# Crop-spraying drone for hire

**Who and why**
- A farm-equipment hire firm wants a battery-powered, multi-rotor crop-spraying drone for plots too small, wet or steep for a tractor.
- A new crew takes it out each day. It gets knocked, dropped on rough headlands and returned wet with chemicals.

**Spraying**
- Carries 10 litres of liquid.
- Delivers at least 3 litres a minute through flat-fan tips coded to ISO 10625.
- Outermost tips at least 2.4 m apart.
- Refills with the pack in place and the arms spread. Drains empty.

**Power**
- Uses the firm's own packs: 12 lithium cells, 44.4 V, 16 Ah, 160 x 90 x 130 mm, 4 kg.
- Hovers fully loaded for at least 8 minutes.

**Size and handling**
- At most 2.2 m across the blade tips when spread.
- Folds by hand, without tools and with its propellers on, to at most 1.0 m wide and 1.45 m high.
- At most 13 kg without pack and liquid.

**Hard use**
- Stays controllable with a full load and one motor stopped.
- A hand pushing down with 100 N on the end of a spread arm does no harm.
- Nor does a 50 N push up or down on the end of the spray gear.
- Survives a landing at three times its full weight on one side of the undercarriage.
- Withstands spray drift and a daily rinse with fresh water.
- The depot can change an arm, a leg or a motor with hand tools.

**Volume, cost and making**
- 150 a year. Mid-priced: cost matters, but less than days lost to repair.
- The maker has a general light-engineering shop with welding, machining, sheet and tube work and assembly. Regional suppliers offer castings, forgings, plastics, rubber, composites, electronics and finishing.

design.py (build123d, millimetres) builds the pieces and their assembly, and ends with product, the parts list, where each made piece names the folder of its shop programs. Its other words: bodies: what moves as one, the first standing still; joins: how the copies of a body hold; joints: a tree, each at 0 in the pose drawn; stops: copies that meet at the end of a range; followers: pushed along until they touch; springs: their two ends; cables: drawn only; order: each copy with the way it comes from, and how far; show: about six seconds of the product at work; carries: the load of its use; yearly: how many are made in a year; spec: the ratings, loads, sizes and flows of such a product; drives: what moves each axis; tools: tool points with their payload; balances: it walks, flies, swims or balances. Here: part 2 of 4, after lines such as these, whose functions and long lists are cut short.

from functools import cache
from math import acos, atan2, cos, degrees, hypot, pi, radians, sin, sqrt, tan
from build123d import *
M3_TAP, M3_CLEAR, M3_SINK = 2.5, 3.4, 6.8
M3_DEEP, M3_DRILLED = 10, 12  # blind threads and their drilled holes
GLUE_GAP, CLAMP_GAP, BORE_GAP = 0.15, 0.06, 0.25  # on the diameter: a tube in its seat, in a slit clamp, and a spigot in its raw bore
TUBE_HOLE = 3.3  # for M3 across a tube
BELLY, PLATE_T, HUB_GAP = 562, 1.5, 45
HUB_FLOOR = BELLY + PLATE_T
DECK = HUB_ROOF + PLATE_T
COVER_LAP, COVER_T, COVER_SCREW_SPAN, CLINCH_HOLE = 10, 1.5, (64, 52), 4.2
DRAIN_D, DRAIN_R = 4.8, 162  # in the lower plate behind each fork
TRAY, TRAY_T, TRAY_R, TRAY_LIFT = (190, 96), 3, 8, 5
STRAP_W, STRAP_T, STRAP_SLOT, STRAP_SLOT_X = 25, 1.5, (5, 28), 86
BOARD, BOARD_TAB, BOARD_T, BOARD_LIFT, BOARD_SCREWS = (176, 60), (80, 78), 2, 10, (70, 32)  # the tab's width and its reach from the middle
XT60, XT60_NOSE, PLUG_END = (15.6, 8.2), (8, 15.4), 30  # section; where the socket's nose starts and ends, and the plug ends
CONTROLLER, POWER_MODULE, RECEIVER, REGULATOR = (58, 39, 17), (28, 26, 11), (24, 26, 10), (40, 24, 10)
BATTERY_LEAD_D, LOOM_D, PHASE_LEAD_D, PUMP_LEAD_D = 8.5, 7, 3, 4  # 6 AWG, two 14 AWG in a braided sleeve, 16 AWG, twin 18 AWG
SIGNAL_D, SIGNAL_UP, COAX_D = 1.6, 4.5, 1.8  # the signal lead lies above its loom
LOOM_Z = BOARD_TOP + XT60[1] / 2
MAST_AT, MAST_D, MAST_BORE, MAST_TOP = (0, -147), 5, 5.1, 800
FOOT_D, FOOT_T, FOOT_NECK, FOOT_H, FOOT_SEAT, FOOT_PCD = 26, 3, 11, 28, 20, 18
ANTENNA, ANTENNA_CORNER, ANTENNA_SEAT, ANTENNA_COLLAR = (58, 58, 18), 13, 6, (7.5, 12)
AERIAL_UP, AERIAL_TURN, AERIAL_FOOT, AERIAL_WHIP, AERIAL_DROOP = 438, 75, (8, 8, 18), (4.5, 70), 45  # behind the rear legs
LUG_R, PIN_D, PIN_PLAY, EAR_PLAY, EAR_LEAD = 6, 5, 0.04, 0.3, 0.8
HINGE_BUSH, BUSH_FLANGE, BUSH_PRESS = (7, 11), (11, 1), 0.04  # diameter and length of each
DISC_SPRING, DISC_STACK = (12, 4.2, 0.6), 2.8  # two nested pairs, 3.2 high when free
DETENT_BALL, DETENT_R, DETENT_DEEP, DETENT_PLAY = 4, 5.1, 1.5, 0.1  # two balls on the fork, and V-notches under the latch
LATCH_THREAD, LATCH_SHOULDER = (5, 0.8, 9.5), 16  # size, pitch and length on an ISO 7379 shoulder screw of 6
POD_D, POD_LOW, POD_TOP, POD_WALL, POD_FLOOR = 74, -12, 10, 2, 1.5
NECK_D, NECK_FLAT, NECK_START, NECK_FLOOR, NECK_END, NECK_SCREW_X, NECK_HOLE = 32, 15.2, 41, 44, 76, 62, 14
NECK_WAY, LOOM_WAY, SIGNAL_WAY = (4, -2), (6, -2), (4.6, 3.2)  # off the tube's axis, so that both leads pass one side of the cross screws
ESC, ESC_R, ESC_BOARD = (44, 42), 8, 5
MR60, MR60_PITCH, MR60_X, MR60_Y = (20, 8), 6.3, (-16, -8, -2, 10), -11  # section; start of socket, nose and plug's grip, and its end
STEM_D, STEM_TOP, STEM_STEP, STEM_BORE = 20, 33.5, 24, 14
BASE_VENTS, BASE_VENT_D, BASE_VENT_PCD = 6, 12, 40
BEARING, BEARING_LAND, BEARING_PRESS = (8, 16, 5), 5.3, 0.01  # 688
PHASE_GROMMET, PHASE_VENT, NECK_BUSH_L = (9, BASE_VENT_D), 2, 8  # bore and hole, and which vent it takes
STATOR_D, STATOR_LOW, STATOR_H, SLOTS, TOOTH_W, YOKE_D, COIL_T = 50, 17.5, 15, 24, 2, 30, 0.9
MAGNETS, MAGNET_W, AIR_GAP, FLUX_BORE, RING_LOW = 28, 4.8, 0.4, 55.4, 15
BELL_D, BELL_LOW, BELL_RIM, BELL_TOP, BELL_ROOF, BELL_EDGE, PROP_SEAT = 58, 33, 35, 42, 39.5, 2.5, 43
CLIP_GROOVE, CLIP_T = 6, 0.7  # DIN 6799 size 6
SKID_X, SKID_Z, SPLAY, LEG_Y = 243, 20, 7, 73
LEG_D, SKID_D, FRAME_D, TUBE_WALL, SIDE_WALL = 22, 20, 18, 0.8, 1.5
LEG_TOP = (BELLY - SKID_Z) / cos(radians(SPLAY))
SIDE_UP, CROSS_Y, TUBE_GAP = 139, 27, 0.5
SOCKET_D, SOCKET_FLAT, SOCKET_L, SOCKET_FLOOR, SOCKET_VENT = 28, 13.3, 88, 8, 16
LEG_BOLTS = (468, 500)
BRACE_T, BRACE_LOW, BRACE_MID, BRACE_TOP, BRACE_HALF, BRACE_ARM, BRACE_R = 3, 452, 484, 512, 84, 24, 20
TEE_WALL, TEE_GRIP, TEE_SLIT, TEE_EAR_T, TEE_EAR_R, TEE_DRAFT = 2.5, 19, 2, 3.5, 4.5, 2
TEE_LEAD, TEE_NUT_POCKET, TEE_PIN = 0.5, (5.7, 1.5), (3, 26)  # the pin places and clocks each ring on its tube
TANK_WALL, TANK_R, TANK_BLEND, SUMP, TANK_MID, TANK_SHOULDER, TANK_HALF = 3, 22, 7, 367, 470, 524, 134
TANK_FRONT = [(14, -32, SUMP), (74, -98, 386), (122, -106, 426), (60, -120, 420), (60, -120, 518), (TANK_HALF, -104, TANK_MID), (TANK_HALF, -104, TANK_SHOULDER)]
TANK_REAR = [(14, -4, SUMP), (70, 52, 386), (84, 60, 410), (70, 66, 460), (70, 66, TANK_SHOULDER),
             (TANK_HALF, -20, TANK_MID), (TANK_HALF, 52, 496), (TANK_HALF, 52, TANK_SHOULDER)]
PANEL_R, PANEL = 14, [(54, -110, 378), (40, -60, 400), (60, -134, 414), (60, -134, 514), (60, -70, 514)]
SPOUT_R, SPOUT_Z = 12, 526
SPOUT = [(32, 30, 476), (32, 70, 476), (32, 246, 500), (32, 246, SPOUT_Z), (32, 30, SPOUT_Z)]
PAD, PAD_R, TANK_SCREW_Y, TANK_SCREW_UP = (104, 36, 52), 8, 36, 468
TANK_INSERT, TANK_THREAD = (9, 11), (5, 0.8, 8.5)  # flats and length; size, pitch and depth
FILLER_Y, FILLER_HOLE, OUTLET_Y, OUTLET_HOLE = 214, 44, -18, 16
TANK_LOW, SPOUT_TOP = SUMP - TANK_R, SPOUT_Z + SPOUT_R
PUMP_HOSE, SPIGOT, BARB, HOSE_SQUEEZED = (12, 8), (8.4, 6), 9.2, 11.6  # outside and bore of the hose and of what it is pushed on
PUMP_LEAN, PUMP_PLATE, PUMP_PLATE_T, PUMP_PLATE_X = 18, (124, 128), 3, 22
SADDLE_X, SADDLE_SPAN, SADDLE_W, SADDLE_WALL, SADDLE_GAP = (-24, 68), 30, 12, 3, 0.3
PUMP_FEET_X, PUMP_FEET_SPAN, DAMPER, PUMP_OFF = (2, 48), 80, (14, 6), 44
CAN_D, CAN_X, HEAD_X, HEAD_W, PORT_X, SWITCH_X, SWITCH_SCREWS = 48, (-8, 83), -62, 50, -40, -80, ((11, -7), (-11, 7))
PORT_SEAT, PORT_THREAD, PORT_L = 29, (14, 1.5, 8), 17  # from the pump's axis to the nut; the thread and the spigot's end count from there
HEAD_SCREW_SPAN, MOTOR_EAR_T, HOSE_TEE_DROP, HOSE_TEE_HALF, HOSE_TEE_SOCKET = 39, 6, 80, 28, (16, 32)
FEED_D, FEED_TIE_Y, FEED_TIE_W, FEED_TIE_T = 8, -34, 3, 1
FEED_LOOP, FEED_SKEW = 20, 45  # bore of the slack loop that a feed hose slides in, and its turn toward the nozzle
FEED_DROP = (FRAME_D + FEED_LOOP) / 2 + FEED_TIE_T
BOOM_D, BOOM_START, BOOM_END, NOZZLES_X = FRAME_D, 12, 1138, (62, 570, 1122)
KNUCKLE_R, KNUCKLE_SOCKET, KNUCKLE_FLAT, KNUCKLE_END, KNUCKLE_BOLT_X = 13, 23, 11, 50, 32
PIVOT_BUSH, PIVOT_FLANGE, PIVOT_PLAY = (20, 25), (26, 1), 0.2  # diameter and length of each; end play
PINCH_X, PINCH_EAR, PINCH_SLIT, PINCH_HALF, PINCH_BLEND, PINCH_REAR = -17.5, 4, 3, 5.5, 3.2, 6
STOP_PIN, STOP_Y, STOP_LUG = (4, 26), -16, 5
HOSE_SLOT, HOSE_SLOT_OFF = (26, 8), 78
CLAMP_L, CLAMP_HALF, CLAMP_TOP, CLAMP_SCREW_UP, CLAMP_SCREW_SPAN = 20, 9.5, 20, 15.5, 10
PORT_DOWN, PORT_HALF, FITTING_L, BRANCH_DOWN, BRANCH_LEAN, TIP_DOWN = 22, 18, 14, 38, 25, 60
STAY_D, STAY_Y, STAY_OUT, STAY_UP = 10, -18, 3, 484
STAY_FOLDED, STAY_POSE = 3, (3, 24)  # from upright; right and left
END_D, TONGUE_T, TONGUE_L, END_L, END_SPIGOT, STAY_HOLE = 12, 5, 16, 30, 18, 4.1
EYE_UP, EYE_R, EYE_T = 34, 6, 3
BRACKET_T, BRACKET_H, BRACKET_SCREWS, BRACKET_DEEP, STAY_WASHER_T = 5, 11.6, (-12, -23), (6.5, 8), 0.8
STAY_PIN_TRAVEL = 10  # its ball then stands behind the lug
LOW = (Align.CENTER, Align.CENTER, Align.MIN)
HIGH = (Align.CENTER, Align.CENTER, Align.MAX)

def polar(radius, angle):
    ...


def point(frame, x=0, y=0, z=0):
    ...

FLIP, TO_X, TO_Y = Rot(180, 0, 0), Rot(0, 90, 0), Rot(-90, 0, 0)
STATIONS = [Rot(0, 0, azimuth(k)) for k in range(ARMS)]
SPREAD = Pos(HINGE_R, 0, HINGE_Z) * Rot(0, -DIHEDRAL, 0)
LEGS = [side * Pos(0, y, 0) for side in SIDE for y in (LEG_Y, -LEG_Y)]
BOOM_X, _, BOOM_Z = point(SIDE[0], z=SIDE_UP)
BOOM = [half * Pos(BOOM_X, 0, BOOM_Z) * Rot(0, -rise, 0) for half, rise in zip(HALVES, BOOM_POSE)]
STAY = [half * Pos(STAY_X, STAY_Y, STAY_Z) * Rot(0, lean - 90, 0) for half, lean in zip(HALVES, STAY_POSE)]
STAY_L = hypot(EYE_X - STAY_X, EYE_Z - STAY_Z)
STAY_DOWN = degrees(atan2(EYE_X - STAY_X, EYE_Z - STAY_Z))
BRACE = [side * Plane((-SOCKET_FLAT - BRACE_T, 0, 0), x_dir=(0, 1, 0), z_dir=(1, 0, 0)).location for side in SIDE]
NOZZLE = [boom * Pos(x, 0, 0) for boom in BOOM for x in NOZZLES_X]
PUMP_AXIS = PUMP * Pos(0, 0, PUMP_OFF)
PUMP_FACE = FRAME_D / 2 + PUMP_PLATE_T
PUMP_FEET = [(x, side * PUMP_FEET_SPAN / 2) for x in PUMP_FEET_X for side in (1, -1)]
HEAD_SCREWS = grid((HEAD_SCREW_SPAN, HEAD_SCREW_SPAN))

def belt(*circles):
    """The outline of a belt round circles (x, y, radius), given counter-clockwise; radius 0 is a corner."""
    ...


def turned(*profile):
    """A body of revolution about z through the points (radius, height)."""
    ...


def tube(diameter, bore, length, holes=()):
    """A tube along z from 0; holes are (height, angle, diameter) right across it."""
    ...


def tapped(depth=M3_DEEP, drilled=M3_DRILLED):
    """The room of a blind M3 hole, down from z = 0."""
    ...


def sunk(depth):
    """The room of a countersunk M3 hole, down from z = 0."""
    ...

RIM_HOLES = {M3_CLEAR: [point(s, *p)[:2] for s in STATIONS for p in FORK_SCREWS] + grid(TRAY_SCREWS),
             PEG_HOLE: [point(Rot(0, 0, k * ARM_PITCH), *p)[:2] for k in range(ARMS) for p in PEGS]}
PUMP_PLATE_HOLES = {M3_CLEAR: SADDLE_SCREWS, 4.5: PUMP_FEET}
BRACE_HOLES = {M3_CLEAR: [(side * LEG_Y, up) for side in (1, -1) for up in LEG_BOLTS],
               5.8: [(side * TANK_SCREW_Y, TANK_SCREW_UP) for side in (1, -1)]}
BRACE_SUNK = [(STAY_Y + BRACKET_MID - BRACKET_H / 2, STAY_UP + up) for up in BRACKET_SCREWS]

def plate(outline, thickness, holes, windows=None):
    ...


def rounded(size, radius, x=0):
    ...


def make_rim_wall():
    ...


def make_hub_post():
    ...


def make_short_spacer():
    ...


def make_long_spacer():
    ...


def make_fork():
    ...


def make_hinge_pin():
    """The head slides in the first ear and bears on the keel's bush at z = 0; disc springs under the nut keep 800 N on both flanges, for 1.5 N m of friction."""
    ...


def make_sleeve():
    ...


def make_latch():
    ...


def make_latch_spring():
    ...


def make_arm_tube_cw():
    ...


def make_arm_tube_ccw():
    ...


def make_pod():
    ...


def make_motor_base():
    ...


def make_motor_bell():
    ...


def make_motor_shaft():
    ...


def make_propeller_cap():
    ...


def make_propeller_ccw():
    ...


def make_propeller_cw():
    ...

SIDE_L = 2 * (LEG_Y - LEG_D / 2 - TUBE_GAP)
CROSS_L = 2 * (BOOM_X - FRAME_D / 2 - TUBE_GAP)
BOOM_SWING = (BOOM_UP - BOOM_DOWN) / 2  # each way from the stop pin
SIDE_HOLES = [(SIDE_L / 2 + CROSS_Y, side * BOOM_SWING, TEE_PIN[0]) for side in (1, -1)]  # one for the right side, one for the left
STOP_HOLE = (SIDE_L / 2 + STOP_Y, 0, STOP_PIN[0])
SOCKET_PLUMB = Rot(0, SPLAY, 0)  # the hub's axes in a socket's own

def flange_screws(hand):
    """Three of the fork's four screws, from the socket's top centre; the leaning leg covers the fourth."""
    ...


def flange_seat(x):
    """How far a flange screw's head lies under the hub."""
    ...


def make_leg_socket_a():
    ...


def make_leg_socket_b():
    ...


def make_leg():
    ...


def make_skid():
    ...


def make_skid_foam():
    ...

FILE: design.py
def make_side_tube():
    return tube(FRAME_D, FRAME_D - 2 * SIDE_WALL, SIDE_L, [STOP_HOLE, *SIDE_HOLES])


def make_cross_tube():
    return tube(FRAME_D, FRAME_D - 2 * TUBE_WALL, CROSS_L)


def brace_outline():
    inner = BRACE_HALF - BRACE_ARM
    with BuildSketch() as sketch:
        Polygon((-BRACE_HALF, BRACE_LOW), (BRACE_HALF, BRACE_LOW), (BRACE_HALF, BRACE_TOP), (inner, BRACE_TOP), (inner - 10, BRACE_MID),
                (10 - inner, BRACE_MID), (-inner, BRACE_TOP), (-BRACE_HALF, BRACE_TOP), align=None)
        corners = [v for v in sketch.vertices() if abs(v.Y - BRACE_MID) > 1]
        fillet([v for v in sketch.vertices() if abs(v.Y - BRACE_MID) < 1], BRACE_R)
        fillet([v for v in sketch.vertices() if any((v.center() - c.center()).length < 0.1 for c in corners)], 6)
    return sketch.sketch


def make_brace():
    with BuildPart() as part:
        add(plate(brace_outline(), BRACE_T, BRACE_HOLES))
        with Locations(*[Pos(x, y, 0) * FLIP for x, y in BRACE_SUNK]):
            add(sunk(BRACE_T), mode=Mode.SUBTRACT)
    return part.part


TEE_FACE = TEE_SLIT / 2 + TEE_EAR_T


def tee_sizes(bar, stem):
    """Half the ring's length, the stem's end, and the place of the screws."""
    return stem / 2 + 4, bar / 2 + TEE_GRIP, stem / 2 + TEE_WALL + 3.5, bar / 2 + TEE_WALL + 7.5


def tee_body(bar, stem):
    """A tee before its bores: the ring along x, the stem along z, and a gusset each side for the screws."""
    half, end, ear_x, ear_z = tee_sizes(bar, stem)
    with BuildPart() as part:
        with Locations(TO_X):
            Cylinder(bar / 2 + TEE_WALL, 2 * half)
        add(turned((0, 0), (min(bar, stem) / 2 + TEE_WALL - 0.5, 0), (stem / 2 + TEE_WALL - 0.1, bar / 4), (stem / 2 + TEE_WALL - 0.1, end), (0, end)))
        web = belt((half - 1, bar / 2 + 1, 0), (ear_x, ear_z, TEE_EAR_R), (stem / 2, end - 1, 0), (-stem / 2, end - 1, 0), (-ear_x, ear_z, TEE_EAR_R), (1 - half, bar / 2 + 1, 0))
        extrude(Plane.XZ * web, amount=TEE_FACE, both=True, taper=TEE_DRAFT)
        with Locations(*[Pos(side * (half + TEE_EAR_R), 0, bar / 2 + TEE_WALL + 2) for side in (1, -1)]):  # room for a neighbour on the same tube
            Box(2 * TEE_EAR_R, bar, bar, align=HIGH, mode=Mode.SUBTRACT)
    return part.part


def tee_cores(bar, stem, past):
    """The ring's bore, and the stem's bore with the slit that lets both close; each mouth has a lead-in."""
    half, end, ear_x, _ = tee_sizes(bar, stem)
    mouth = lambda d, z: [((d + CLAMP_GAP) / 2, z - TEE_LEAD), ((d + CLAMP_GAP) / 2 + TEE_LEAD, z), ((d + CLAMP_GAP) / 2 + TEE_LEAD, z + past), (0, z + past)]
    floor = bar / 4 + 1
    with BuildPart() as ring:
        with Locations(TO_X):
            add(turned(*[(r, -z) for r, z in mouth(bar, half)[::-1]], *mouth(bar, half)))
    with BuildPart() as socket:
        add(turned((0, floor), ((stem + CLAMP_GAP) / 2, floor), *mouth(stem, end)))
        with Locations((0, 0, floor)):
            Box(2 * (ear_x + TEE_EAR_R + 1), TEE_SLIT, end + past - floor, align=LOW)
    return ring.part, socket.part


def tee(bar, stem):
    _, _, ear_x, ear_z = tee_sizes(bar, stem)
    with BuildPart() as part:
        add(tee_body(bar, stem))
        for room in tee_cores(bar, stem, 1):
            add(room, mode=Mode.SUBTRACT)
        with BuildSketch(Plane.XZ):
            Circle(TEE_PIN[0] / 2)
            with Locations((ear_x, ear_z), (-ear_x, ear_z)):
                Circle(M3_CLEAR / 2)
        extrude(amount=bar, both=True, mode=Mode.SUBTRACT)
        with BuildSketch(Plane.XZ.offset(-TEE_FACE)):
            with Locations((ear_x, ear_z), (-ear_x, ear_z)):
                RegularPolygon(TEE_NUT_POCKET[0] / 2, 6, major_radius=False, rotation=30)
        extrude(amount=TEE_NUT_POCKET[1], mode=Mode.SUBTRACT)
    return part.part


FOOT_TEE, LEG_TEE, BOOM_TEE = (SKID_D, LEG_D), (LEG_D, FRAME_D), (FRAME_D, FRAME_D)


def make_foot_tee():
    return tee(*FOOT_TEE)


def make_leg_tee():
    return tee(*LEG_TEE)


def make_boom_tee():
    return tee(*BOOM_TEE)


def tee_frame(frame, bar_way, stem_way):
    return frame * Plane((0, 0, 0), x_dir=bar_way, z_dir=stem_way).location


FOOT_TEES = [tee_frame(leg, (0, 1, 0), (0, 0, 1)) for leg in LEGS]
LEG_TEES = [tee_frame(leg * Pos(0, 0, SIDE_UP), (0, 0, (-1) ** i), (0, -(-1) ** i, 0)) for i, leg in enumerate(LEGS)]
BOOM_TEES = [tee_frame(Pos(side * BOOM_X, CROSS_Y, BOOM_Z), (0, -side, 0), (-side, 0, 0)) for side in (1, -1)]
TEE_BOLTS = [frame * Pos(side * tee_sizes(*size)[2], 0, tee_sizes(*size)[3]) * Rot(90, 0, 0)
             for frames, size in ((FOOT_TEES, FOOT_TEE), (LEG_TEES, LEG_TEE), (BOOM_TEES, BOOM_TEE)) for frame in frames for side in (1, -1)]
SIDE_TUBES = [Plane((side * BOOM_X, -SIDE_L / 2, BOOM_Z), x_dir=(side * sin(radians(BOOM_SWING)), 0, cos(radians(BOOM_SWING))), z_dir=(0, 1, 0)).location for side in (1, -1)]
STOP_PINS = [frame * Pos(0, 0, STOP_HOLE[0]) * TO_X for frame in SIDE_TUBES]
TEE_PINS = [frame * TO_Y for frame in FOOT_TEES + LEG_TEES + BOOM_TEES]


# Tank
PAD_FRAMES = [brace * Pos(0, TANK_SCREW_UP, 0) for brace in BRACE]


def rounded_hull(corners, radius):
    with BuildPart() as part:
        ConvexPolyhedron([(side * x, y, z) for x, y, z in corners for side in (1, -1)])
        offset(amount=radius, kind=Kind.ARC)
    return part.part


@cache
def tank_body(inset):
    """The tank's outside, or with inset its inside: bowl, front panel, filler spout, and a pad against each brace."""
    bowl, panel, spout = (rounded_hull(corners, radius - inset) for corners, radius in ((TANK_FRONT + TANK_REAR, TANK_R), (PANEL, PANEL_R), (SPOUT, SPOUT_R)))
    with BuildPart() as pad:
        with BuildSketch(Plane.XY.offset(-inset)):
            RectangleRounded(PAD[0] - 2 * inset, PAD[1] - 2 * inset, 2 * PAD_R - inset)
        extrude(amount=-PAD[2], taper=-2 * SPLAY)
        fillet(pad.edges().group_by(Axis.Z)[-1], PAD_R - inset)
    with BuildPart() as part:
        add(bowl)
        for lump in (panel, spout, *[frame * pad.part for frame in PAD_FRAMES]):
            before = part.part
            add(lump)
            fillet(new_edges(before, lump, combined=part.part), TANK_BLEND + inset)
    return part.part


TANK_INSERTS = [pad * Pos(side * TANK_SCREW_Y, 0, 0) for pad in PAD_FRAMES for side in (1, -1)]


def insert_room(coat=0):
    """A hexagon insert down from z = 0, or with coat the boss that melts round it."""
    with BuildPart() as part:
        with BuildSketch():
            RegularPolygon(TANK_INSERT[0] / 2, 6, major_radius=False)
            if coat:
                offset(amount=coat)
        extrude(amount=-TANK_INSERT[1] - coat)
        if coat:
            fillet(part.edges().group_by(Axis.Z)[0], coat - 0.1)
    return part.part


def make_tank():
    with BuildPart() as part:
        add(tank_body(0))
        add(tank_body(TANK_WALL), mode=Mode.SUBTRACT)
        with Locations((0, FILLER_Y, SPOUT_TOP)):
            Cylinder(FILLER_HOLE / 2, 3 * TANK_WALL, mode=Mode.SUBTRACT)
        with Locations((0, OUTLET_Y, TANK_LOW)):
            Cylinder(OUTLET_HOLE / 2, 3 * TANK_WALL, mode=Mode.SUBTRACT)
        with Locations(*TANK_INSERTS):
            add(insert_room(TANK_WALL))
            add(insert_room(), mode=Mode.SUBTRACT)
    return part.part


# Pump mount
def make_pump_plate():
    return plate(rounded(PUMP_PLATE, 2, PUMP_PLATE_X), PUMP_PLATE_T, PUMP_PLATE_HOLES)


def saddle_profile():
    """Open toward +y; it stops short of the plate, so that the screws clamp the tube."""
    seat, mouth, half = FRAME_D / 2, FRAME_D / 2 - SADDLE_GAP, SADDLE_SPAN / 2 + 4.5
    with BuildSketch() as sketch:
        add(belt((half, mouth, 0), (-half, mouth, 0), (2 - half, -1, 2), (0, 0, seat + SADDLE_WALL), (half - 2, -1, 2)))
        Circle(seat, mode=Mode.SUBTRACT)
        Rectangle(2 * seat, seat, align=(Align.CENTER, Align.MIN), mode=Mode.SUBTRACT)
    return sketch.sketch


def make_pump_saddle():
    with BuildPart() as part:
        extrude(saddle_profile(), amount=SADDLE_W / 2, both=True)
        with Locations(*[Pos(side * SADDLE_SPAN / 2, 0, 0) * TO_Y for side in (1, -1)]):
            Cylinder(1.5, 2 * FRAME_D, mode=Mode.SUBTRACT)
    return part.part


# Booms and stays
KNUCKLE_REAR = CROSS_Y - tee_sizes(*BOOM_TEE)[0] - PIVOT_PLAY - PIVOT_FLANGE[1]  # the knuckle lies between the cross tube's tee and the stop pin
KNUCKLE_STEP = STOP_Y + STOP_PIN[0] / 2 + PIVOT_PLAY / 2
KNUCKLE_FRONT = KNUCKLE_STEP - STOP_LUG
PINCH_Y = (PINCH_REAR + KNUCKLE_STEP) / 2
KNUCKLES = [BOOM[0], BOOM[1] * FLIP]
HOSE_SLOTS_X = [x + side * HOSE_SLOT_OFF for x in NOZZLES_X for side in (-1, 1)][1:-1]


def knuckle_ring(reach=KNUCKLE_R):
    """Round the side tube: the ring, and its neck as far as reach."""
    with BuildSketch() as sketch:
        add(belt((0, 0, KNUCKLE_R), (KNUCKLE_R, -KNUCKLE_SOCKET / 2, 0), (KNUCKLE_R, KNUCKLE_SOCKET / 2, 0)))
        Rectangle(reach, KNUCKLE_SOCKET, align=(Align.MIN, Align.CENTER))
    return sketch.sketch


def knuckle_profile(reach=KNUCKLE_R):
    """The ring with the ears of its pinch screw."""
    with BuildSketch() as sketch:
        add(knuckle_ring(reach))
        Rectangle(PINCH_EAR - PINCH_X, 2 * PINCH_HALF, align=(Align.MAX, Align.CENTER))
        fillet([v for v in sketch.vertices() if abs(abs(v.Y) - PINCH_HALF) < 0.01 and v.X > PINCH_X], PINCH_BLEND)
    return sketch.sketch


def knuckle_section():
    with BuildSketch() as sketch:
        Circle(KNUCKLE_SOCKET / 2)
        Rectangle(2 * KNUCKLE_FLAT, KNUCKLE_SOCKET + 1, mode=Mode.INTERSECT)
    return sketch.sketch


def stop_sweep():
    """The room in which both ends of the stop pin swing; its flat flanks are the stops."""
    with BuildSketch() as sketch:
        with PolarLocations(0, 2):
            add(belt((0, 0, STOP_PIN[0] / 2), *[(*polar(2 * KNUCKLE_R, side * BOOM_SWING), STOP_PIN[0] / 2) for side in (-1, 1)]))
    return sketch.sketch


def make_boom_knuckle():
    """The boom's hinge: the boom is bonded and bolted in its socket, and the pinch screw sets only the pivot's friction."""
    ring, seat = PIVOT_BUSH[0] / 2, (BOOM_D + GLUE_GAP) / 2
    with BuildPart() as part:
        extrude(Plane.XZ.offset(-KNUCKLE_REAR) * knuckle_ring(), amount=KNUCKLE_REAR - PINCH_REAR)
        extrude(Plane.XZ.offset(-PINCH_REAR) * knuckle_profile(), amount=PINCH_REAR - KNUCKLE_STEP)
        with BuildSketch(Plane.XZ.offset(-KNUCKLE_STEP)):
            Circle(KNUCKLE_R)
            add(stop_sweep(), mode=Mode.SUBTRACT)
        extrude(amount=STOP_LUG)
        extrude(Plane.YZ.offset(KNUCKLE_R) * knuckle_section(), amount=KNUCKLE_END - KNUCKLE_R)
        with Locations(TO_Y):
            add(turned((0, KNUCKLE_FRONT), (ring, KNUCKLE_FRONT), (ring, KNUCKLE_REAR - 0.4), (ring + 0.4, KNUCKLE_REAR), (0, KNUCKLE_REAR)), mode=Mode.SUBTRACT)
        with Locations(TO_X):
            add(turned((0, BOOM_START), (seat, BOOM_START), (seat, KNUCKLE_END - 0.4), (seat + 0.4, KNUCKLE_END), (0, KNUCKLE_END)), mode=Mode.SUBTRACT)
        Box(2 * KNUCKLE_R, 4 * KNUCKLE_R, PINCH_SLIT, align=(Align.MAX, Align.CENTER, Align.CENTER), mode=Mode.SUBTRACT)
        with Locations(Pos(PINCH_X, PINCH_Y, 0), Pos(KNUCKLE_BOLT_X, 0, 0) * TO_Y):
            Cylinder(M3_CLEAR / 2, KNUCKLE_SOCKET, mode=Mode.SUBTRACT)
    return part.part


def make_boom():
    """Along x; the hoses enter and leave by slots that face +z here."""
    with BuildPart() as part:
        with Locations(Pos(BOOM_START, 0, 0) * TO_X):
            add(tube(BOOM_D, BOOM_D - 2 * TUBE_WALL, BOOM_END - BOOM_START, [(KNUCKLE_BOLT_X - BOOM_START, 90, TUBE_HOLE)]))
        with BuildSketch():
            with Locations(*[(x, 0) for x in HOSE_SLOTS_X]):
                SlotOverall(*HOSE_SLOT)
        extrude(amount=BOOM_D, mode=Mode.SUBTRACT)
    return part.part


STAY_ROD_L, ROD_SCREW_AT = STAY_L - 2 * END_L, END_L + END_SPIGOT / 2
ROD_HOLES = [(along - END_L, 90, TUBE_HOLE) for along in (ROD_SCREW_AT, STAY_L - ROD_SCREW_AT)]
ROD_BOLTS = [stay * Pos(along, 0, 0) * TO_Y for stay in STAY for along in (ROD_SCREW_AT, STAY_L - ROD_SCREW_AT)]


def make_stay_rod():
    return tube(STAY_D, STAY_D - 2 * TUBE_WALL, STAY_ROD_L, ROD_HOLES)


def make_stay_end():
    """Along z, with its eye at the origin and the tongue flat in y."""
    body, spigot, tip = END_D / 2, (STAY_D - 2 * TUBE_WALL - BORE_GAP) / 2, END_L + END_SPIGOT
    with BuildPart() as part:
        add(turned((0, -body), (body, -body), (body, END_L - 1), (body - 1, END_L), (spigot, END_L), (spigot, tip - 0.5), (spigot - 0.5, tip), (0, tip)))
        with Locations(*[(0, side * (TONGUE_T + END_D) / 2, TONGUE_L) for side in (1, -1)]):
            Box(2 * END_D, END_D, 2 * TONGUE_L, align=HIGH, mode=Mode.SUBTRACT)
        with BuildSketch(Plane.XZ):
            Rectangle(2 * END_D, END_D, align=(Align.CENTER, Align.MAX))
            Circle(body, mode=Mode.SUBTRACT)
            Circle(STAY_HOLE / 2)
        extrude(amount=END_D, both=True, mode=Mode.SUBTRACT)
        with Locations(Pos(0, 0, ROD_SCREW_AT) * TO_Y):
            Cylinder(TUBE_HOLE / 2, END_D, mode=Mode.SUBTRACT)
    return part.part


BRACKET_BACK = -SOCKET_FLAT - STAY_OUT


def bracket_outline():
    foot = BRACKET_SCREWS[-1] - 6
    return belt((BRACKET_BACK, foot, 0), (BRACKET_BACK + 6, foot + 3, 3), (7, -11, 3), (0, 0, 8), (-4, 10, 3), (BRACKET_BACK, 12, 0))


def bracket_recess():
    """The room in which the stay's tongue swings; its flanks are the stops."""
    ends = [polar(3 * END_D, 90 - SPLAY - lean) for lean in (STAY_DOWN, STAY_FOLDED)]
    return belt(*[(x, y, END_D / 2 + 0.05) for x, y in ((0, 0), *ends)])


def make_stay_bracket():
    with BuildPart() as part:
        extrude(bracket_outline(), amount=BRACKET_H)
        extrude(Plane.XY.offset(BRACKET_T) * bracket_recess(), amount=BRACKET_H, mode=Mode.SUBTRACT)
        Cylinder(STAY_HOLE / 2, BRACKET_T, align=LOW, mode=Mode.SUBTRACT)
        with Locations(*[Pos(BRACKET_BACK, up, BRACKET_H / 2) * Rot(0, -90, 0) for up in BRACKET_SCREWS]):
            add(tapped(*BRACKET_DEEP), mode=Mode.SUBTRACT)
    return part.part


CLAMP_SCREWS = [(side * CLAMP_SCREW_SPAN / 2, CLAMP_SCREW_UP) for side in (1, -1)]
LUG_HOLE = 4.3


def lug_outline():
    return belt(*[(x + x / abs(x), y, 5) for x, y in CLAMP_SCREWS[::-1]], (0, EYE_UP, EYE_R))


def make_stay_lug():
    with BuildPart() as part:
        add(plate(lug_outline(), EYE_T, {LUG_HOLE: [(0, EYE_UP)]}))
        with Locations(*[(x, y, EYE_T) for x, y in CLAMP_SCREWS]):
            add(sunk(EYE_T), mode=Mode.SUBTRACT)
    return part.part


# Standard parts
def screw(diameter, length, head, key):
    """A socket screw; head is its profile from the shank outward and up."""
    shank, top = diameter / 2, head[-1][1]
    with BuildPart() as part:
        add(turned((0, -length), (shank - 0.12 * diameter, -length), (shank, 0.12 * diameter - length), *head, (0, top)))
        with BuildSketch(Plane.XY.offset(top)):
            RegularPolygon(key / 2, 6, major_radius=False)
        extrude(amount=-0.35 * diameter, mode=Mode.SUBTRACT)
    return part.part


def make_cap_screw(d, length):
    head, key = {3: (2.75, 2.5), 4: (3.5, 3)}[d]
    return screw(d, length, [(d / 2, 0), (head, 0), (head, 0.9 * d), (0.9 * head, d)], key)


def make_button_screw(d, length):
    head, key = 0.95 * d, {3: 2, 4: 2.5, 5: 3}[d]
    return screw(d, length, [(d / 2, 0), (head, 0), (head, 0.08 * d), (0.85 * head, 0.28 * d), (0.45 * head, 0.55 * d)], key)


def make_countersunk_screw(length):
    return screw(3, length, [(1.5, -1.86), (3.36, 0)], 2)


def make_set_screw():
    return screw(3, (FOOT_NECK - MAST_D) / 2, [(1.5, 0)], 1.5)


def make_latch_screw():
    size, _, length = LATCH_THREAD
    return screw(size, LATCH_SHOULDER + length, [(size / 2, -LATCH_SHOULDER), (2.99, -LATCH_SHOULDER), (2.99, 0), (5, 0), (5, 4.1), (4.6, 4.5)], 3)


def make_lock_nut(d):
    flats, high, top = {3: (5.5, 2.4, 4), 4: (7, 3.2, 5)}[d]
    with BuildPart() as part:
        with BuildSketch():
            RegularPolygon(flats / 2, 6, major_radius=False)
        extrude(amount=high)
        Cone(0.5 * flats - 0.01, 0.4 * flats, top, align=LOW)
        Cylinder(d / 2, top, align=LOW, mode=Mode.SUBTRACT)
    return part.part


def make_standoff():
    with BuildPart() as part:
        with BuildSketch():
            RegularPolygon(2.75, 6, major_radius=False)
            Circle(1.5, mode=Mode.SUBTRACT)
        extrude(amount=BOARD_LIFT)
    return part.part


def make_e_clip():
    with BuildPart() as part:
        with BuildSketch():
            Circle(6)
            Circle(CLIP_GROOVE / 2, mode=Mode.SUBTRACT)
            Rectangle(7, 0.88 * CLIP_GROOVE, align=(Align.MIN, Align.CENTER), mode=Mode.SUBTRACT)
        extrude(amount=CLIP_T)
    return part.part


def make_inner_ring():
    return tube(2 * BEARING_LAND, BEARING[0], BEARING[2])


def make_outer_ring():
    inner, outer, wide = BEARING_LAND + 0.05, BEARING[1] / 2, BEARING[2]
    return turned((inner, 0.3), (outer - 1.2, 0.3), (outer - 1.2, 0), (outer, 0), (outer, wide), (outer - 1.2, wide), (outer - 1.2, wide - 0.3), (inner, wide - 0.3))


def make_stop_pin():
    pin, length = STOP_PIN[0] / 2, STOP_PIN[1]
    return turned((0, 0), (pin - 0.4, 0), (pin, 0.4), (pin, length - 0.4), (pin - 0.4, length), (0, length))


def make_grommet(bore, hole, panel=PLATE_T):
    lip = hole / 2 + 1.5
    return turned((bore / 2, -1.2), (lip, -1.2), (lip, 0), (hole / 2, 0), (hole / 2, panel), (lip, panel), (lip, panel + 1.2), (bore / 2, panel + 1.2))


def make_neck_bush():
    """A sealing plug with a tight hole for each lead, drawn before it is squeezed; its x is the pod's -z."""
    hole = NECK_HOLE / 2
    with BuildPart() as part:
        add(turned((0, -1), (hole + 1.4, -1), (hole + 1.4, 0), (hole + 0.5, 0), (hole + 0.5, NECK_BUSH_L - 2), (hole - 0.5, NECK_BUSH_L), (0, NECK_BUSH_L)))
        for (y, z), diameter in ((LOOM_WAY, LOOM_D), (SIGNAL_WAY, SIGNAL_D)):
            with Locations((NECK_WAY[1] - z, y - NECK_WAY[0], 0)):
                Cylinder(diameter / 2, 3 * NECK_BUSH_L, mode=Mode.SUBTRACT)
    return part.part


def flanged_bush(bore, outside, length, flange):
    """The flange stands on z = 0, and the bush goes down from it."""
    rim, thick = flange[0] / 2, flange[1]
    return turned((bore / 2, thick - length), (outside / 2 - 0.3, thick - length), (outside / 2, thick - length + 0.5), (outside / 2, 0), (rim, 0), (rim, thick),
                  (bore / 2 + 0.3, thick), (bore / 2, thick - 0.3))


def make_hinge_bush():
    return flanged_bush(PIN_D + 0.02, HINGE_BUSH[0] + BUSH_PRESS, HINGE_BUSH[1], BUSH_FLANGE)


def make_pivot_bush():
    """As the pinch screw closes it on the side tube."""
    with BuildPart() as part:
        add(flanged_bush(FRAME_D - 0.02, *PIVOT_BUSH, PIVOT_FLANGE))
        Box(PIVOT_FLANGE[0], 1.5, 2 * PIVOT_BUSH[1], align=(Align.MAX, Align.CENTER, Align.CENTER), mode=Mode.SUBTRACT)
    return part.part


def make_disc_springs():
    """Two nested pairs, rim to rim."""
    rim, bore, pair, mid = DISC_SPRING[0] / 2, DISC_SPRING[1] / 2, 2 * DISC_SPRING[2], DISC_STACK / 2
    return turned((bore, 0), (bore + 1, 0), (rim, mid - pair), (rim, mid + pair), (bore + 1, DISC_STACK), (bore, DISC_STACK), (bore, DISC_STACK - pair), (rim - 0.5, mid), (bore, pair))


def make_detent_ball():
    with BuildPart() as part:
        Sphere(DETENT_BALL / 2)
    return part.part


def make_clinch_nut():
    return turned((1.5, -0.9), (CLINCH_HOLE / 2, -0.9), (CLINCH_HOLE / 2, 0), (3.15, 0), (3.15, 1.5), (1.5, 1.5))


def make_spring_pin():
    pin, length = (TEE_PIN[0] + 0.06) / 2, TEE_PIN[1]
    return turned((0.9, 0), (pin - 0.3, 0), (pin, 0.7), (pin, length - 0.7), (pin - 0.3, length), (0.9, length))

def make_tube_plug(diameter):
    bore = (diameter + 0.08) / 2 - TUBE_WALL
    return turned((0, -2), (bore - 1.5, -2), (bore - 1.5, -10), (bore - 0.5, -10), (bore, -9), (bore, 0), (diameter / 2, 0), (diameter / 2, 1.5), (bore, 3), (0, 3))


# Bought units
def make_stator():
    with BuildPart() as part:
        with BuildSketch():
            Circle(STATOR_D / 2)
            Circle(STATOR_D / 2 - 1, mode=Mode.SUBTRACT)
            with PolarLocations(STATOR_D / 2, SLOTS, 180 / SLOTS):
                Rectangle(4, 1.6, mode=Mode.SUBTRACT)
            with PolarLocations((STATOR_D + YOKE_D) / 4 - 0.5, SLOTS):
                Rectangle((STATOR_D - YOKE_D) / 2, TOOTH_W)
            Circle(YOKE_D / 2)
            Circle(STEM_D / 2, mode=Mode.SUBTRACT)
        extrude(amount=STATOR_H)
    return part.part


def make_winding():
    """A coil on each tooth, and the ring of their connections underneath."""
    start, length = YOKE_D / 2 + 0.5, (STATOR_D - YOKE_D) / 2 - 2
    with BuildPart() as coil:
        with BuildSketch(Plane.YZ.offset(start)):
            with Locations((0, STATOR_H / 2)):
                Rectangle(TOOTH_W + 2 * COIL_T, STATOR_H + 4)
                Rectangle(TOOTH_W, STATOR_H, mode=Mode.SUBTRACT)
        extrude(amount=length)
    with BuildPart() as part:
        with Locations((0, 0, -3)):
            add(tube(BASE_VENT_PCD + 3, BASE_VENT_PCD - 3, 1.5))
        with PolarLocations(0, SLOTS):
            add(coil.part)
    return part.part


def make_magnet_ring():
    face = STATOR_D / 2 + AIR_GAP
    with BuildPart() as part:
        with Locations((0, 0, RING_LOW)):
            add(tube(BELL_D, FLUX_BORE, BELL_RIM - RING_LOW))
        with BuildSketch(Plane.XY.offset(STATOR_LOW)):
            with PolarLocations(face, MAGNETS):
                Rectangle(FLUX_BORE / 2 - face + 0.3, MAGNET_W, align=(Align.MIN, Align.CENTER))
        extrude(amount=STATOR_H)
    return part.part


ESC_TOP = POD_LOW + POD_FLOOR + ESC_BOARD
MR60_AXIS = Pos(0, MR60_Y, ESC_TOP + MR60[1] / 2) * TO_X


def make_speed_controller():
    """Heat plate and potted board, with its capacitor and the motor's socket on top; in the pod's frame."""
    start, nose, grip, _ = MR60_X
    with BuildPart() as part:
        extrude(Plane.XY.offset(ESC_TOP) * rounded(ESC, ESC_R), amount=-ESC_BOARD)
        with Locations(Pos(-3, LOOM_WAY[0], ESC_TOP + 4) * TO_X):
            Cylinder(5, 18)
        with Locations(MR60_AXIS * Pos(0, 0, start)):
            Box(*MR60[::-1], nose - start, align=LOW)
            Box(MR60[1] - 2, MR60[0] - 2, grip - start, align=LOW)
    return part.part


def make_phase_plug():
    _, nose, grip, end = MR60_X
    with BuildPart() as part:
        Box(*MR60[::-1], end - nose, align=LOW)
        Box(MR60[1] - 2.05, MR60[0] - 2.05, grip - nose, align=LOW, mode=Mode.SUBTRACT)
    return part.part


def case(size, radius=2):
    with BuildPart() as part:
        extrude(rounded(size[:2], radius), amount=size[2])
        chamfer(part.edges().group_by(Axis.Z)[-1], radius / 2)
    return part.part


def make_flight_controller():
    """With a bay of servo sockets at each end."""
    with BuildPart() as part:
        add(case(CONTROLLER))
        with Locations(*[(side * CONTROLLER[0] / 2, 0, CONTROLLER[2] / 2) for side in (1, -1)]):
            Box(2, CONTROLLER[1] - 8, 9, mode=Mode.SUBTRACT)
    return part.part


def make_antenna():
    """An eight-sided case with a faceted roof."""
    length, width, high = ANTENNA
    with BuildPart() as part:
        for z, inset, corner in ((0, 2, ANTENNA_CORNER - 1), (2, 0, ANTENNA_CORNER), (high - 8, 0, ANTENNA_CORNER), (high - 3, 5, ANTENNA_CORNER - 2), (high, 16, 3)):
            with BuildSketch(Plane.XY.offset(z)) as level:
                Rectangle(length - 2 * inset, width - 2 * inset)
                chamfer(level.vertices(), corner)
        loft(ruled=True)
        Cylinder(MAST_BORE / 2, ANTENNA_SEAT, align=LOW, mode=Mode.SUBTRACT)
    return part.part


def make_aerial():
    """A sleeve dipole on a foot that sits on a leg; z is the leg's axis."""
    deep, wide, high = AERIAL_FOOT
    with BuildPart() as part:
        Box(LEG_D / 2 + deep, wide, high, align=(Align.MIN, Align.CENTER, Align.MIN))
        with Locations(Pos(LEG_D / 2 + deep / 2, 0, AERIAL_WHIP[0]) * Rot(0, 90 + AERIAL_DROOP, 0)):
            Cylinder(AERIAL_WHIP[0] / 2, AERIAL_WHIP[1], align=LOW)
        Cylinder(LEG_D / 2, high, align=LOW, mode=Mode.SUBTRACT)
    return part.part


def make_aerial_tie():
    deep, wide, _ = AERIAL_FOOT
    corners = [(LEG_D / 2 + deep, side * wide / 2) for side in (-1, 1)]
    with BuildPart() as part:
        with BuildSketch():
            add(belt((0, 0, LEG_D / 2 + 1), *[(x, y, 1) for x, y in corners]))
            with Locations((-LEG_D / 2 - 2, 0)):
                Rectangle(3.5, 4)
            add(belt((0, 0, LEG_D / 2), *[(x, y, 0) for x, y in corners]), mode=Mode.SUBTRACT)
        extrude(amount=3)
    return part.part


def make_loom_tie():
    """A band round loom and signal lead, on a post whose fir-tree foot is pushed into the lower plate; the loom runs along x."""
    post, foot = LOOM_Z - HUB_FLOOR, (DRAIN_D + 0.16) / 2
    leads = lambda wall: belt((0, 0, LOOM_D / 2 + wall), (0, SIGNAL_UP, SIGNAL_D / 2 + wall))
    with BuildPart() as part:
        with Locations((0, 0, -post)):
            add(turned((0, -5), (foot - 1, -5), (foot, -3), (foot, 0), (5, 0), (2, 2), (2, post - LOOM_D / 2), (0, post - LOOM_D / 2)))
        extrude(Plane.YZ * leads(1.2), amount=2, both=True)
        extrude(Plane.YZ * leads(0), amount=2, both=True, mode=Mode.SUBTRACT)
    return part.part


def make_hose_tie():
    """Round the side tube, which lies along z, and crossed through the hose's loop under it."""
    corners = [(x, -FRAME_D / 2 - FEED_TIE_T - 0.7) for x in (-3.7, 3.7)]
    with BuildPart() as part:
        with BuildSketch():
            add(belt((0, 0, FRAME_D / 2 + FEED_TIE_T), *[(x, y, FEED_TIE_T) for x, y in corners]))
            with Locations((0, FRAME_D / 2)):
                Rectangle(4, 3.5, align=(Align.CENTER, Align.MIN))
            add(belt((0, 0, FRAME_D / 2), *[(x, y, 0) for x, y in corners]), mode=Mode.SUBTRACT)
        extrude(amount=FEED_TIE_W / 2, both=True)
    return part.part


def make_hose_loop():
    """A tie left slack round the feed hose, which runs along x; its lock hangs below."""
    with BuildPart() as part:
        with Locations(TO_X * Pos(0, 0, -FEED_TIE_W / 2) * Rot(0, 0, -90)):
            add(lead_tie(FEED_LOOP, FEED_TIE_T, FEED_TIE_W))
    return part.part


def make_cable_tie():
    """Round the mast, with an eye for the antenna's lead."""
    with BuildPart() as part:
        with BuildSketch():
            add(belt((0, 0, MAST_D / 2 + 0.8), (4.5, 0, 2.6)))
            Circle(MAST_D / 2, mode=Mode.SUBTRACT)
            with Locations((4.5, 0)):
                Circle(1.8, mode=Mode.SUBTRACT)
            with Locations((0, -MAST_D / 2 - 2)):
                Rectangle(4, 3.5)
        extrude(amount=3)
    return part.part


def lead_tie(diameter, thickness=1.2, width=3):
    """A band round a lead or hose, with its lock."""
    with BuildPart() as part:
        with BuildSketch():
            Circle(diameter / 2 + thickness)
            with Locations((0, diameter / 2)):
                Rectangle(4, 3.5, align=(Align.CENTER, Align.MIN))
            Circle(diameter / 2, mode=Mode.SUBTRACT)
        extrude(amount=width)
    return part.part


ALONG_PLUG = (Align.MIN, Align.CENTER, Align.CENTER)


def make_arm_socket():
    """XT60, lying; the origin is between its pins."""
    wide, high = XT60
    with BuildPart() as part:
        with Locations((-2, 0, high / 2)):
            Box(XT60_NOSE[0] + 2, wide, high, align=ALONG_PLUG)
            Box(XT60_NOSE[1] + 2, wide - 2, high - 2, align=ALONG_PLUG)
    return part.part


def make_arm_plug():
    wide, high = XT60
    with BuildPart() as part:
        with Locations((XT60_NOSE[0], 0, high / 2)):
            Box(PLUG_END - XT60_NOSE[0], wide, high, align=ALONG_PLUG)
            Box(XT60_NOSE[1] - XT60_NOSE[0], wide - 2.05, high - 2.05, align=ALONG_PLUG, mode=Mode.SUBTRACT)
    return part.part


BATTERY_PLUG = (14, 46)


def make_battery_plug():
    body, length = BATTERY_PLUG[0] / 2, BATTERY_PLUG[1]
    return turned((0, 0), (body - 2, 0), (body, 10), (body, length), (5, length), (5, length - 18), (0, length - 18))


def band(points, radius, thickness, width):
    """Webbing along a path (x, z) with rounded turns."""
    with BuildPart() as part:
        with BuildSketch(Plane.XZ):
            with BuildLine():
                FilletPolyline(*points, radius=radius)
                offset(amount=thickness / 2, side=Side.BOTH)
            make_face()
        extrude(amount=width / 2, both=True)
    return part.part


STRAP_UNDER = DECK + TRAY_LIFT - STRAP_T / 2
STRAP_FREE = [(38, 661), (20, 657), (-35, 636), (-77, 641), (-114, 629), (-143, DECK + 3), (-180, DECK + 2), (-212, 606)]


def make_strap():
    """Up through both slots of the tray: the buckle on the left, and the free end lying back over it, doubled on its own hooks."""
    loop = [(-STRAP_SLOT_X, DECK + 14), (-STRAP_SLOT_X, STRAP_UNDER), (STRAP_SLOT_X, STRAP_UNDER), (STRAP_SLOT_X, 622), (97, 640), (84, 668)]
    with BuildPart() as part:
        add(band(loop + [(56, 665), STRAP_FREE[1]], 3, STRAP_T, STRAP_W))
        add(band(STRAP_FREE, 3, 2 * STRAP_T, STRAP_W))
        with Locations(Pos(-STRAP_SLOT_X, 0, DECK + 13) * Rot(0, -60, 0)):
            Box(3, STRAP_W + 6, 18, align=LOW)
    return part.part


def make_tank_insert():
    with BuildPart() as part:
        add(insert_room())
        Cylinder(TANK_THREAD[0] / 2, TANK_THREAD[2], align=HIGH, mode=Mode.SUBTRACT)
    return part.part


FILLER_D, FILLER_H = 52, 26
STRAINER_SLOTS, STRAINER_SLOT = 8, (3, 18)


def make_filler_neck():
    """Flange, threaded neck, and the strainer basket that hangs in it; its side slots reach the tank's roof and let the air out."""
    bore, neck = FILLER_HOLE / 2, FILLER_D / 2
    with BuildPart() as part:
        add(turned((0, -26), (bore - 5, -26), (bore, -4), (bore, 0), (neck + 4, 0), (neck + 4, 3), (neck, 3), (neck, FILLER_H), (neck - 3, FILLER_H),
                   (bore - 1.5, 0), (bore - 1.5, -4), (bore - 6.5, -24.5), (0, -24.5)))
        with Locations((0, 0, -26)):
            with GridLocations(6, 0, 4, 1):
                Box(3, 20, 4, mode=Mode.SUBTRACT)
        with Locations((0, 0, -TANK_WALL)):
            with PolarLocations(bore - 3, STRAINER_SLOTS):
                Box(8, *STRAINER_SLOT, align=HIGH, mode=Mode.SUBTRACT)
    return part.part


def make_filler_cap():
    neck = FILLER_D / 2
    with BuildPart() as part:
        add(turned((1, 0), (neck, 0), (neck, -16), (neck + 3, -16), (neck + 3, 2), (neck + 1, 4), (6, 4), (5, 8), (1, 8)))
        with Locations((0, 0, -16)):
            with PolarLocations(neck + 3, 12):
                Cylinder(2, 17, align=LOW)
    return part.part


def barbed(start, end):
    """A spigot's outline (radius, height) from its root to its bore, with one barb."""
    along, spigot = lambda share: start + (end - start) * share, SPIGOT[0] / 2
    return [(spigot, start), (spigot, along(0.35)), (BARB / 2, along(0.35)), (spigot, along(0.6)), (spigot, along(0.92)), (spigot - 0.5, end), (SPIGOT[1] / 2, end)]


OUTLET_L, OUTLET_ROOT = 24, 8


def make_tank_outlet():
    """Flange and barbed spigot, flush with the sump so that the tank drains dry."""
    hole = OUTLET_HOLE / 2
    return turned((hole - 1.5, TANK_WALL), (hole, TANK_WALL), (hole, 0), (hole + 4, 0), (hole + 4, -3), (hole, -3), (hole, -OUTLET_ROOT),
                  *barbed(-OUTLET_ROOT, -OUTLET_L), (SPIGOT[1] / 2, -5), (hole - 1.5, -2))


def along_x(*profile):
    with BuildPart() as part:
        with Locations(TO_X):
            add(turned(*profile))
    return part.part


def make_pump_motor():
    """The can with its two magnets and end bearings, on the foot plate; x is the pump's axis."""
    can, (start, end), foot = CAN_D / 2, CAN_X, PUMP_FACE + DAMPER[1] - PUMP_OFF
    with BuildPart() as part:
        add(along_x((2.55, start), (can, start), (can, end - 6), (can - 2, end - 4), (9, end - 4), (8, end), (0, end), (0, end - 2), (2.55, end - 2), (2.55, end - 8),
                    (can - 2, end - 8), (can - 2, 55), (16, 55), (16, 10), (can - 2, 10), (can - 2, start + 5), (2.55, start + 5)))
        with BuildSketch(Plane.XY.offset(foot)):
            with Locations((sum(PUMP_FEET_X) / 2, 0)):
                Rectangle(PUMP_FEET_X[1] - PUMP_FEET_X[0], 30)
            with Locations(*[(x, 0) for x in PUMP_FEET_X]):
                SlotCenterToCenter(PUMP_FEET_SPAN, DAMPER[0] + 2, rotation=90)
            with Locations(*PUMP_FEET):
                Circle(2.25, mode=Mode.SUBTRACT)
        extrude(amount=-foot - can + 1)
        with BuildSketch(Plane.YZ.offset(start)):
            with Locations(*HEAD_SCREWS):
                Circle(4.5)
                Circle(2, mode=Mode.SUBTRACT)
        extrude(amount=MOTOR_EAR_T)
    return part.part


def make_pump_armature():
    """Shaft, armature, commutator, and the eccentric that rocks the diaphragm."""
    start, end = CAN_X
    with BuildPart() as part:
        add(along_x((0, start - 12), (2.5, start - 12), (2.5, start + 5.1), (5, start + 5.1), (5, 8), (13, 8), (15.5, 12), (15.5, 53), (13, 58), (6, 58), (6, end - 8.1),
                    (2.5, end - 8.1), (2.5, end - 3), (0, end - 3)))
        with Locations(Pos(start - 8, 1, 0) * TO_X):
            Cylinder(9.5, 7)
    return part.part


HEAD_PORTS = [Pos(PORT_X, side * PORT_SEAT, 0) * Rot(-side * 90, 0, 0) for side in (1, -1)]
PUMP_PORTS = [PUMP_AXIS * port for port in HEAD_PORTS]


def make_pump_head():
    """Wobble housing, valve block with its two barbed ports, screw bosses and the pressure switch."""
    start, boss = CAN_X[0], PORT_THREAD[0] / 2
    with BuildPart() as part:
        add(along_x((12, start), (12, start - 14), (0, start - 14), (0, start - 20), (CAN_D / 2 + 1, start - 20), (CAN_D / 2, start)))
        extrude(Plane.YZ.offset(start - 20) * rounded((HEAD_W, HEAD_W), 12), amount=HEAD_X - start + 20)
        extrude(Plane.YZ.offset(HEAD_X) * rounded((34, 26), 4), amount=SWITCH_X - HEAD_X)
        with Locations(*[Pos(HEAD_X, y, z) * TO_X for y, z in HEAD_SCREWS]):
            Cylinder(4.5, start - HEAD_X, align=LOW)
            Cylinder(2.2, start - HEAD_X, align=LOW, mode=Mode.SUBTRACT)
        with Locations(*HEAD_PORTS):
            add(turned((SPIGOT[1] / 2, -PORT_SEAT), (boss, -PORT_SEAT), (boss, PORT_THREAD[2]), *barbed(PORT_THREAD[2], PORT_L)))
            Cylinder(SPIGOT[1] / 2, PORT_SEAT, align=HIGH, mode=Mode.SUBTRACT)
        with Locations(*[Pos(SWITCH_X, y, z) * TO_X for y, z in SWITCH_SCREWS]):
            Cylinder(1.5, M3_DEEP, align=LOW, mode=Mode.SUBTRACT)
        with Locations(Pos(PORT_X, 0, 0) * TO_X):
            Cylinder(17, 12, mode=Mode.SUBTRACT)
    return part.part


def make_hose_nut():
    """The pump's union nut; its cone wedges the hose on the barb, and its throat squeezes the hose's wall by a fifth."""
    bore, throat = PORT_THREAD[0] / 2, HOSE_SQUEEZED / 2
    with BuildPart() as part:
        add(turned((bore, 0), (10, 0), (10, PORT_L - 3), (8, PORT_L), (throat, PORT_L), (throat, PORT_L - 3), (bore, PORT_THREAD[2])))
        with PolarLocations(10, 8):
            Box(2, 2.5, 13, align=LOW)
    return part.part


def make_suction_hose():
    """From the root of the tank's spigot to that of the pump's."""
    top, port = Pos(0, OUTLET_Y, TANK_LOW), PUMP_PORTS[0]
    ends = [Vector(*point(frame, z=z)) for frame, z in ((top, -OUTLET_ROOT), (top, -OUTLET_L - 2), (port, PORT_L + 2), (port, PORT_THREAD[2]))]
    with BuildPart() as part:
        with BuildLine():
            Line(*ends[:2])
            Spline(*ends[1:3], tangents=[ends[1] - ends[0], ends[3] - ends[2]])
            Line(*ends[2:])
        with BuildSketch(Plane(ends[0])):
            Circle(PUMP_HOSE[0] / 2)
            Circle(PUMP_HOSE[1] / 2, mode=Mode.SUBTRACT)
        sweep()
    return part.part


def make_pressure_hose():
    return tube(*PUMP_HOSE, HOSE_TEE_DROP - HOSE_TEE_SOCKET[0] - PORT_SEAT - PORT_THREAD[2])


def make_hose_tee():
    """Push-in tee for 8 mm hose; its branch takes the 12 mm hose through a toothed collet into an O-ring."""
    (floor, mouth), hose = HOSE_TEE_SOCKET, PUMP_HOSE[0] / 2
    with BuildPart() as part:
        with Locations(TO_X):
            Cylinder(7, 2 * HOSE_TEE_HALF - 6)
            Cylinder(5.5, 2 * HOSE_TEE_HALF)
        with Locations(*[Pos(side * (HOSE_TEE_HALF - 0.75), 0, 0) * TO_X for side in (1, -1)]):
            Cylinder(7.5, 1.5)
        with Locations(TO_Y):
            add(turned((0, 0), (6, 0), (6, floor - 6), (8.5, floor - 2), (8.5, mouth - 3), (7, mouth - 3), (7, mouth - 1.5), (9, mouth - 1.5), (9, mouth), (0, mouth)))
            add(turned((0, 0), (4, 0), (4, floor), (hose - 0.2, floor), (hose - 0.2, mouth - 3), (hose, mouth), (0, mouth)), mode=Mode.SUBTRACT)
        with Locations(TO_X):
            Cylinder(4.05, 2 * HOSE_TEE_HALF, mode=Mode.SUBTRACT)
    return part.part


BRANCH = Pos(0, 0, -BRANCH_DOWN) * Rot(0, -90 - BRANCH_LEAN, 0)
BRANCH_L, KNOB_START = 38, 26


def make_nozzle_body():
    """Slit clamp, cross port, stem, and the side branch of the drip valve."""
    ring = BOOM_D / 2
    with BuildPart() as part:
        with Locations(TO_X):
            Cylinder(ring + 2.5, CLAMP_L)
        Box(CLAMP_L, 2 * CLAMP_HALF, CLAMP_TOP, align=LOW)
        with Locations((0, 0, -5)):
            Cylinder(8.5, TIP_DOWN + 9, align=HIGH)
        with Locations(Pos(0, 0, -PORT_DOWN) * TO_X):
            Cylinder(7, 2 * PORT_HALF)
        with Locations(BRANCH):
            Cylinder(8, BRANCH_L, align=LOW)
            with Locations((0, 0, 12)):
                Cone(8, 12, KNOB_START - 12, align=LOW)
            with Locations((0, 0, KNOB_START)):
                Cylinder(12, BRANCH_L - KNOB_START, align=LOW)
            Cylinder(2.5, BRANCH_L, align=LOW, mode=Mode.SUBTRACT)
        with Locations(TO_X):
            Cylinder(ring + CLAMP_GAP / 2, CLAMP_L, mode=Mode.SUBTRACT)
        Box(CLAMP_L, 1.5, CLAMP_TOP, align=LOW, mode=Mode.SUBTRACT)
        with Locations(Pos(0, 0, -PORT_DOWN) * TO_X):
            Cylinder(4.85, 2 * PORT_HALF, mode=Mode.SUBTRACT)
        with Locations((0, 0, -PORT_DOWN)):
            Cylinder(3, TIP_DOWN, align=HIGH, mode=Mode.SUBTRACT)
        with Locations(*[Pos(x, 0, z) * TO_Y for x, z in CLAMP_SCREWS]):
            Cylinder(1.5, CLAMP_HALF, align=LOW, mode=Mode.SUBTRACT)
            Cylinder(M3_CLEAR / 2, CLAMP_HALF, align=HIGH, mode=Mode.SUBTRACT)
    return part.part


def make_nozzle_cap():
    """Ribbed cap with the fan tip, from its rim along z."""
    with BuildPart() as part:
        add(turned((8.5, 0), (13.5, 0), (13.5, 14), (11, 24), (8, 29), (4, 29), (3.5, 35), (0.6, 35), (0.6, 31), (3, 27), (3, 14), (8.5, 14)))
        with PolarLocations(0, 6):
            add(Plane.XZ * extrude(belt((10, 1, 0), (15.5, 1, 0), (15.5, 13, 0), (12, 25, 0), (10, 25, 0)), amount=2, both=True, mode=Mode.PRIVATE))
    return part.part


def make_valve_knob():
    """The drip valve's cap with its diaphragm, from its rim along z."""
    seat = BRANCH_L - KNOB_START
    with BuildPart() as part:
        add(turned((12, 0), (14.5, 0), (14.5, 16), (10, 24), (8, 28), (0, 28), (0, seat), (12, seat)))
        with PolarLocations(14.5, 8):
            Cylinder(1.5, 15, align=LOW)
    return part.part


def make_fitting(hose):
    """Push-in fitting, G1/8, from the face that it seats on."""
    with BuildPart() as part:
        with BuildSketch():
            RegularPolygon(6.5, 6, major_radius=False)
        extrude(amount=7)
        add(turned((0, -6), (4.85, -6), (4.85, 0), (6, 0), (6, FITTING_L - 4), (5, FITTING_L - 4), (5, FITTING_L - 1.5), (6.5, FITTING_L - 1.5), (6.5, FITTING_L), (0, FITTING_L)))
        add(turned((0, -6), (2.5, -6), (2.5, 2), (hose / 2 + 0.05, 2), (hose / 2 + 0.05, FITTING_L), (0, FITTING_L)), mode=Mode.SUBTRACT)
    return part.part


def make_port_plug():
    return turned((0, -6), (4.85, -6), (4.85, 0), (6.5, 0), (6.5, 2), (0, 2))


def make_stay_pin():
    """Detent pin with its ring; the tip is at z = 0."""
    shank = TONGUE_T + STAY_PIN_TRAVEL
    with BuildPart() as part:
        add(turned((0, 0), (1.5, 0), (2, 0.6), (2, shank), (4, shank), (4, shank + 2), (2.8, shank + 4), (2.8, shank + 9), (0, shank + 9)))
        with Locations((-9, 0, shank + 6.5)):
            Torus(8, 0.7)
    return part.part


AERIALS = [LEGS[i] * Pos(0, 0, AERIAL_UP) * Rot(0, 0, side * AERIAL_TURN) for i, side in ((0, 1), (3, -1))]
HOSE_TIES = [Pos(side * BOOM_X, FEED_TIE_Y, BOOM_Z) * Rot(90, 0, 0) for side in (1, -1)]
HOSE_LOOPS = [Pos(side * BOOM_X, FEED_TIE_Y, BOOM_Z - FEED_DROP) * Rot(0, 0, side * FEED_SKEW) for side in (1, -1)]
HINGES = [station * SPREAD for station in STATIONS]
LEG_BOLT_FRAMES = [leg * Pos(0, 0, up) * TO_X for leg in LEGS for up in LEG_BOLTS]
SOCKET_TOPS = [leg * Pos(0, 0, LEG_TOP) for leg in LEGS]
FLANGE_SCREWS = [top * SOCKET_PLUMB * Pos(x, y, -flange_seat(x)) * FLIP for i, top in enumerate(SOCKET_TOPS) for x, y in flange_screws((-1) ** i)]
BELLY_SCREWS = [p for p in RIM_HOLES[M3_CLEAR] if all(hypot(p[0] - f.position.X, p[1] - f.position.Y) > 1 for f in FLANGE_SCREWS)]
BATTERY_PLUGS = [Pos(152, 22, DECK + BATTERY_PLUG[0] / 2) * Rot(90, 0, 0), Pos(118, 96, DECK + BATTERY_PLUG[0] / 2) * Rot(0, 0, 25) * Rot(90, 0, 0)]
TIES = [Pos(*MAST_AT, z) * Rot(0, 0, -100) for z in (652, 744)]
PORTS = lambda i, side: NOZZLE[i] * Pos(side * PORT_HALF, 0, -PORT_DOWN) * Rot(0, side * 90, 0)
BOOM_FITTINGS = [(i + first, side) for first in (0, 3) for i, side in ((0, 1), (1, -1), (1, 1), (2, -1))]
HOSE_TEE = PUMP_AXIS * Pos(PORT_X, -HOSE_TEE_DROP, 0)

if __name__ == "__main__":
    sleeve, pod, fork, wall, latch, spring = make_sleeve(), make_pod(), make_fork(), make_rim_wall(), make_latch(), make_latch_spring()
    hinge_pin, post, short_spacer, long_spacer = make_hinge_pin(), make_hub_post(), make_short_spacer(), make_long_spacer()
    tube_cw, tube_ccw, prop_cw, prop_ccw = make_arm_tube_cw(), make_arm_tube_ccw(), make_propeller_cw(), make_propeller_ccw()
    base, bell, shaft, cap = make_motor_base(), make_motor_bell(), make_motor_shaft(), make_propeller_cap()
    stator, winding, magnets, esc = make_stator(), make_winding(), make_magnet_ring(), make_speed_controller()
    inner_ring, outer_ring, clip = make_inner_ring(), make_outer_ring(), make_e_clip()
    socket_a, socket_b, leg, skid, foam, brace = make_leg_socket_a(), make_leg_socket_b(), make_leg(), make_skid(), make_skid_foam(), make_brace()
    foot_tee, leg_tee, boom_tee, side_tube, saddle = make_foot_tee(), make_leg_tee(), make_boom_tee(), make_side_tube(), make_pump_saddle()
    boom, stay_rod, stay_end, bracket, lug, stay_pin = make_boom(), make_stay_rod(), make_stay_end(), make_stay_bracket(), make_stay_lug(), make_stay_pin()
    nozzle, nozzle_cap, knob, port_plug, fitting_6, fitting_8 = make_nozzle_body(), make_nozzle_cap(), make_valve_knob(), make_port_plug(), make_fitting(6), make_fitting(8)
    button = {size: make_button_screw(*size) for size in ((3, 6), (3, 8), (3, 10), (3, 12), (3, 16), (3, 18), (3, 20), (3, 30), (3, 35), (4, 18), (5, 10))}
    sunk_screw = {length: make_countersunk_screw(length) for length in (8, 14, 20)}
    prop_screw, tee_screw, head_screw, latch_screw = make_cap_screw(3, 20), make_cap_screw(3, 14), make_cap_screw(4, 60), make_latch_screw()
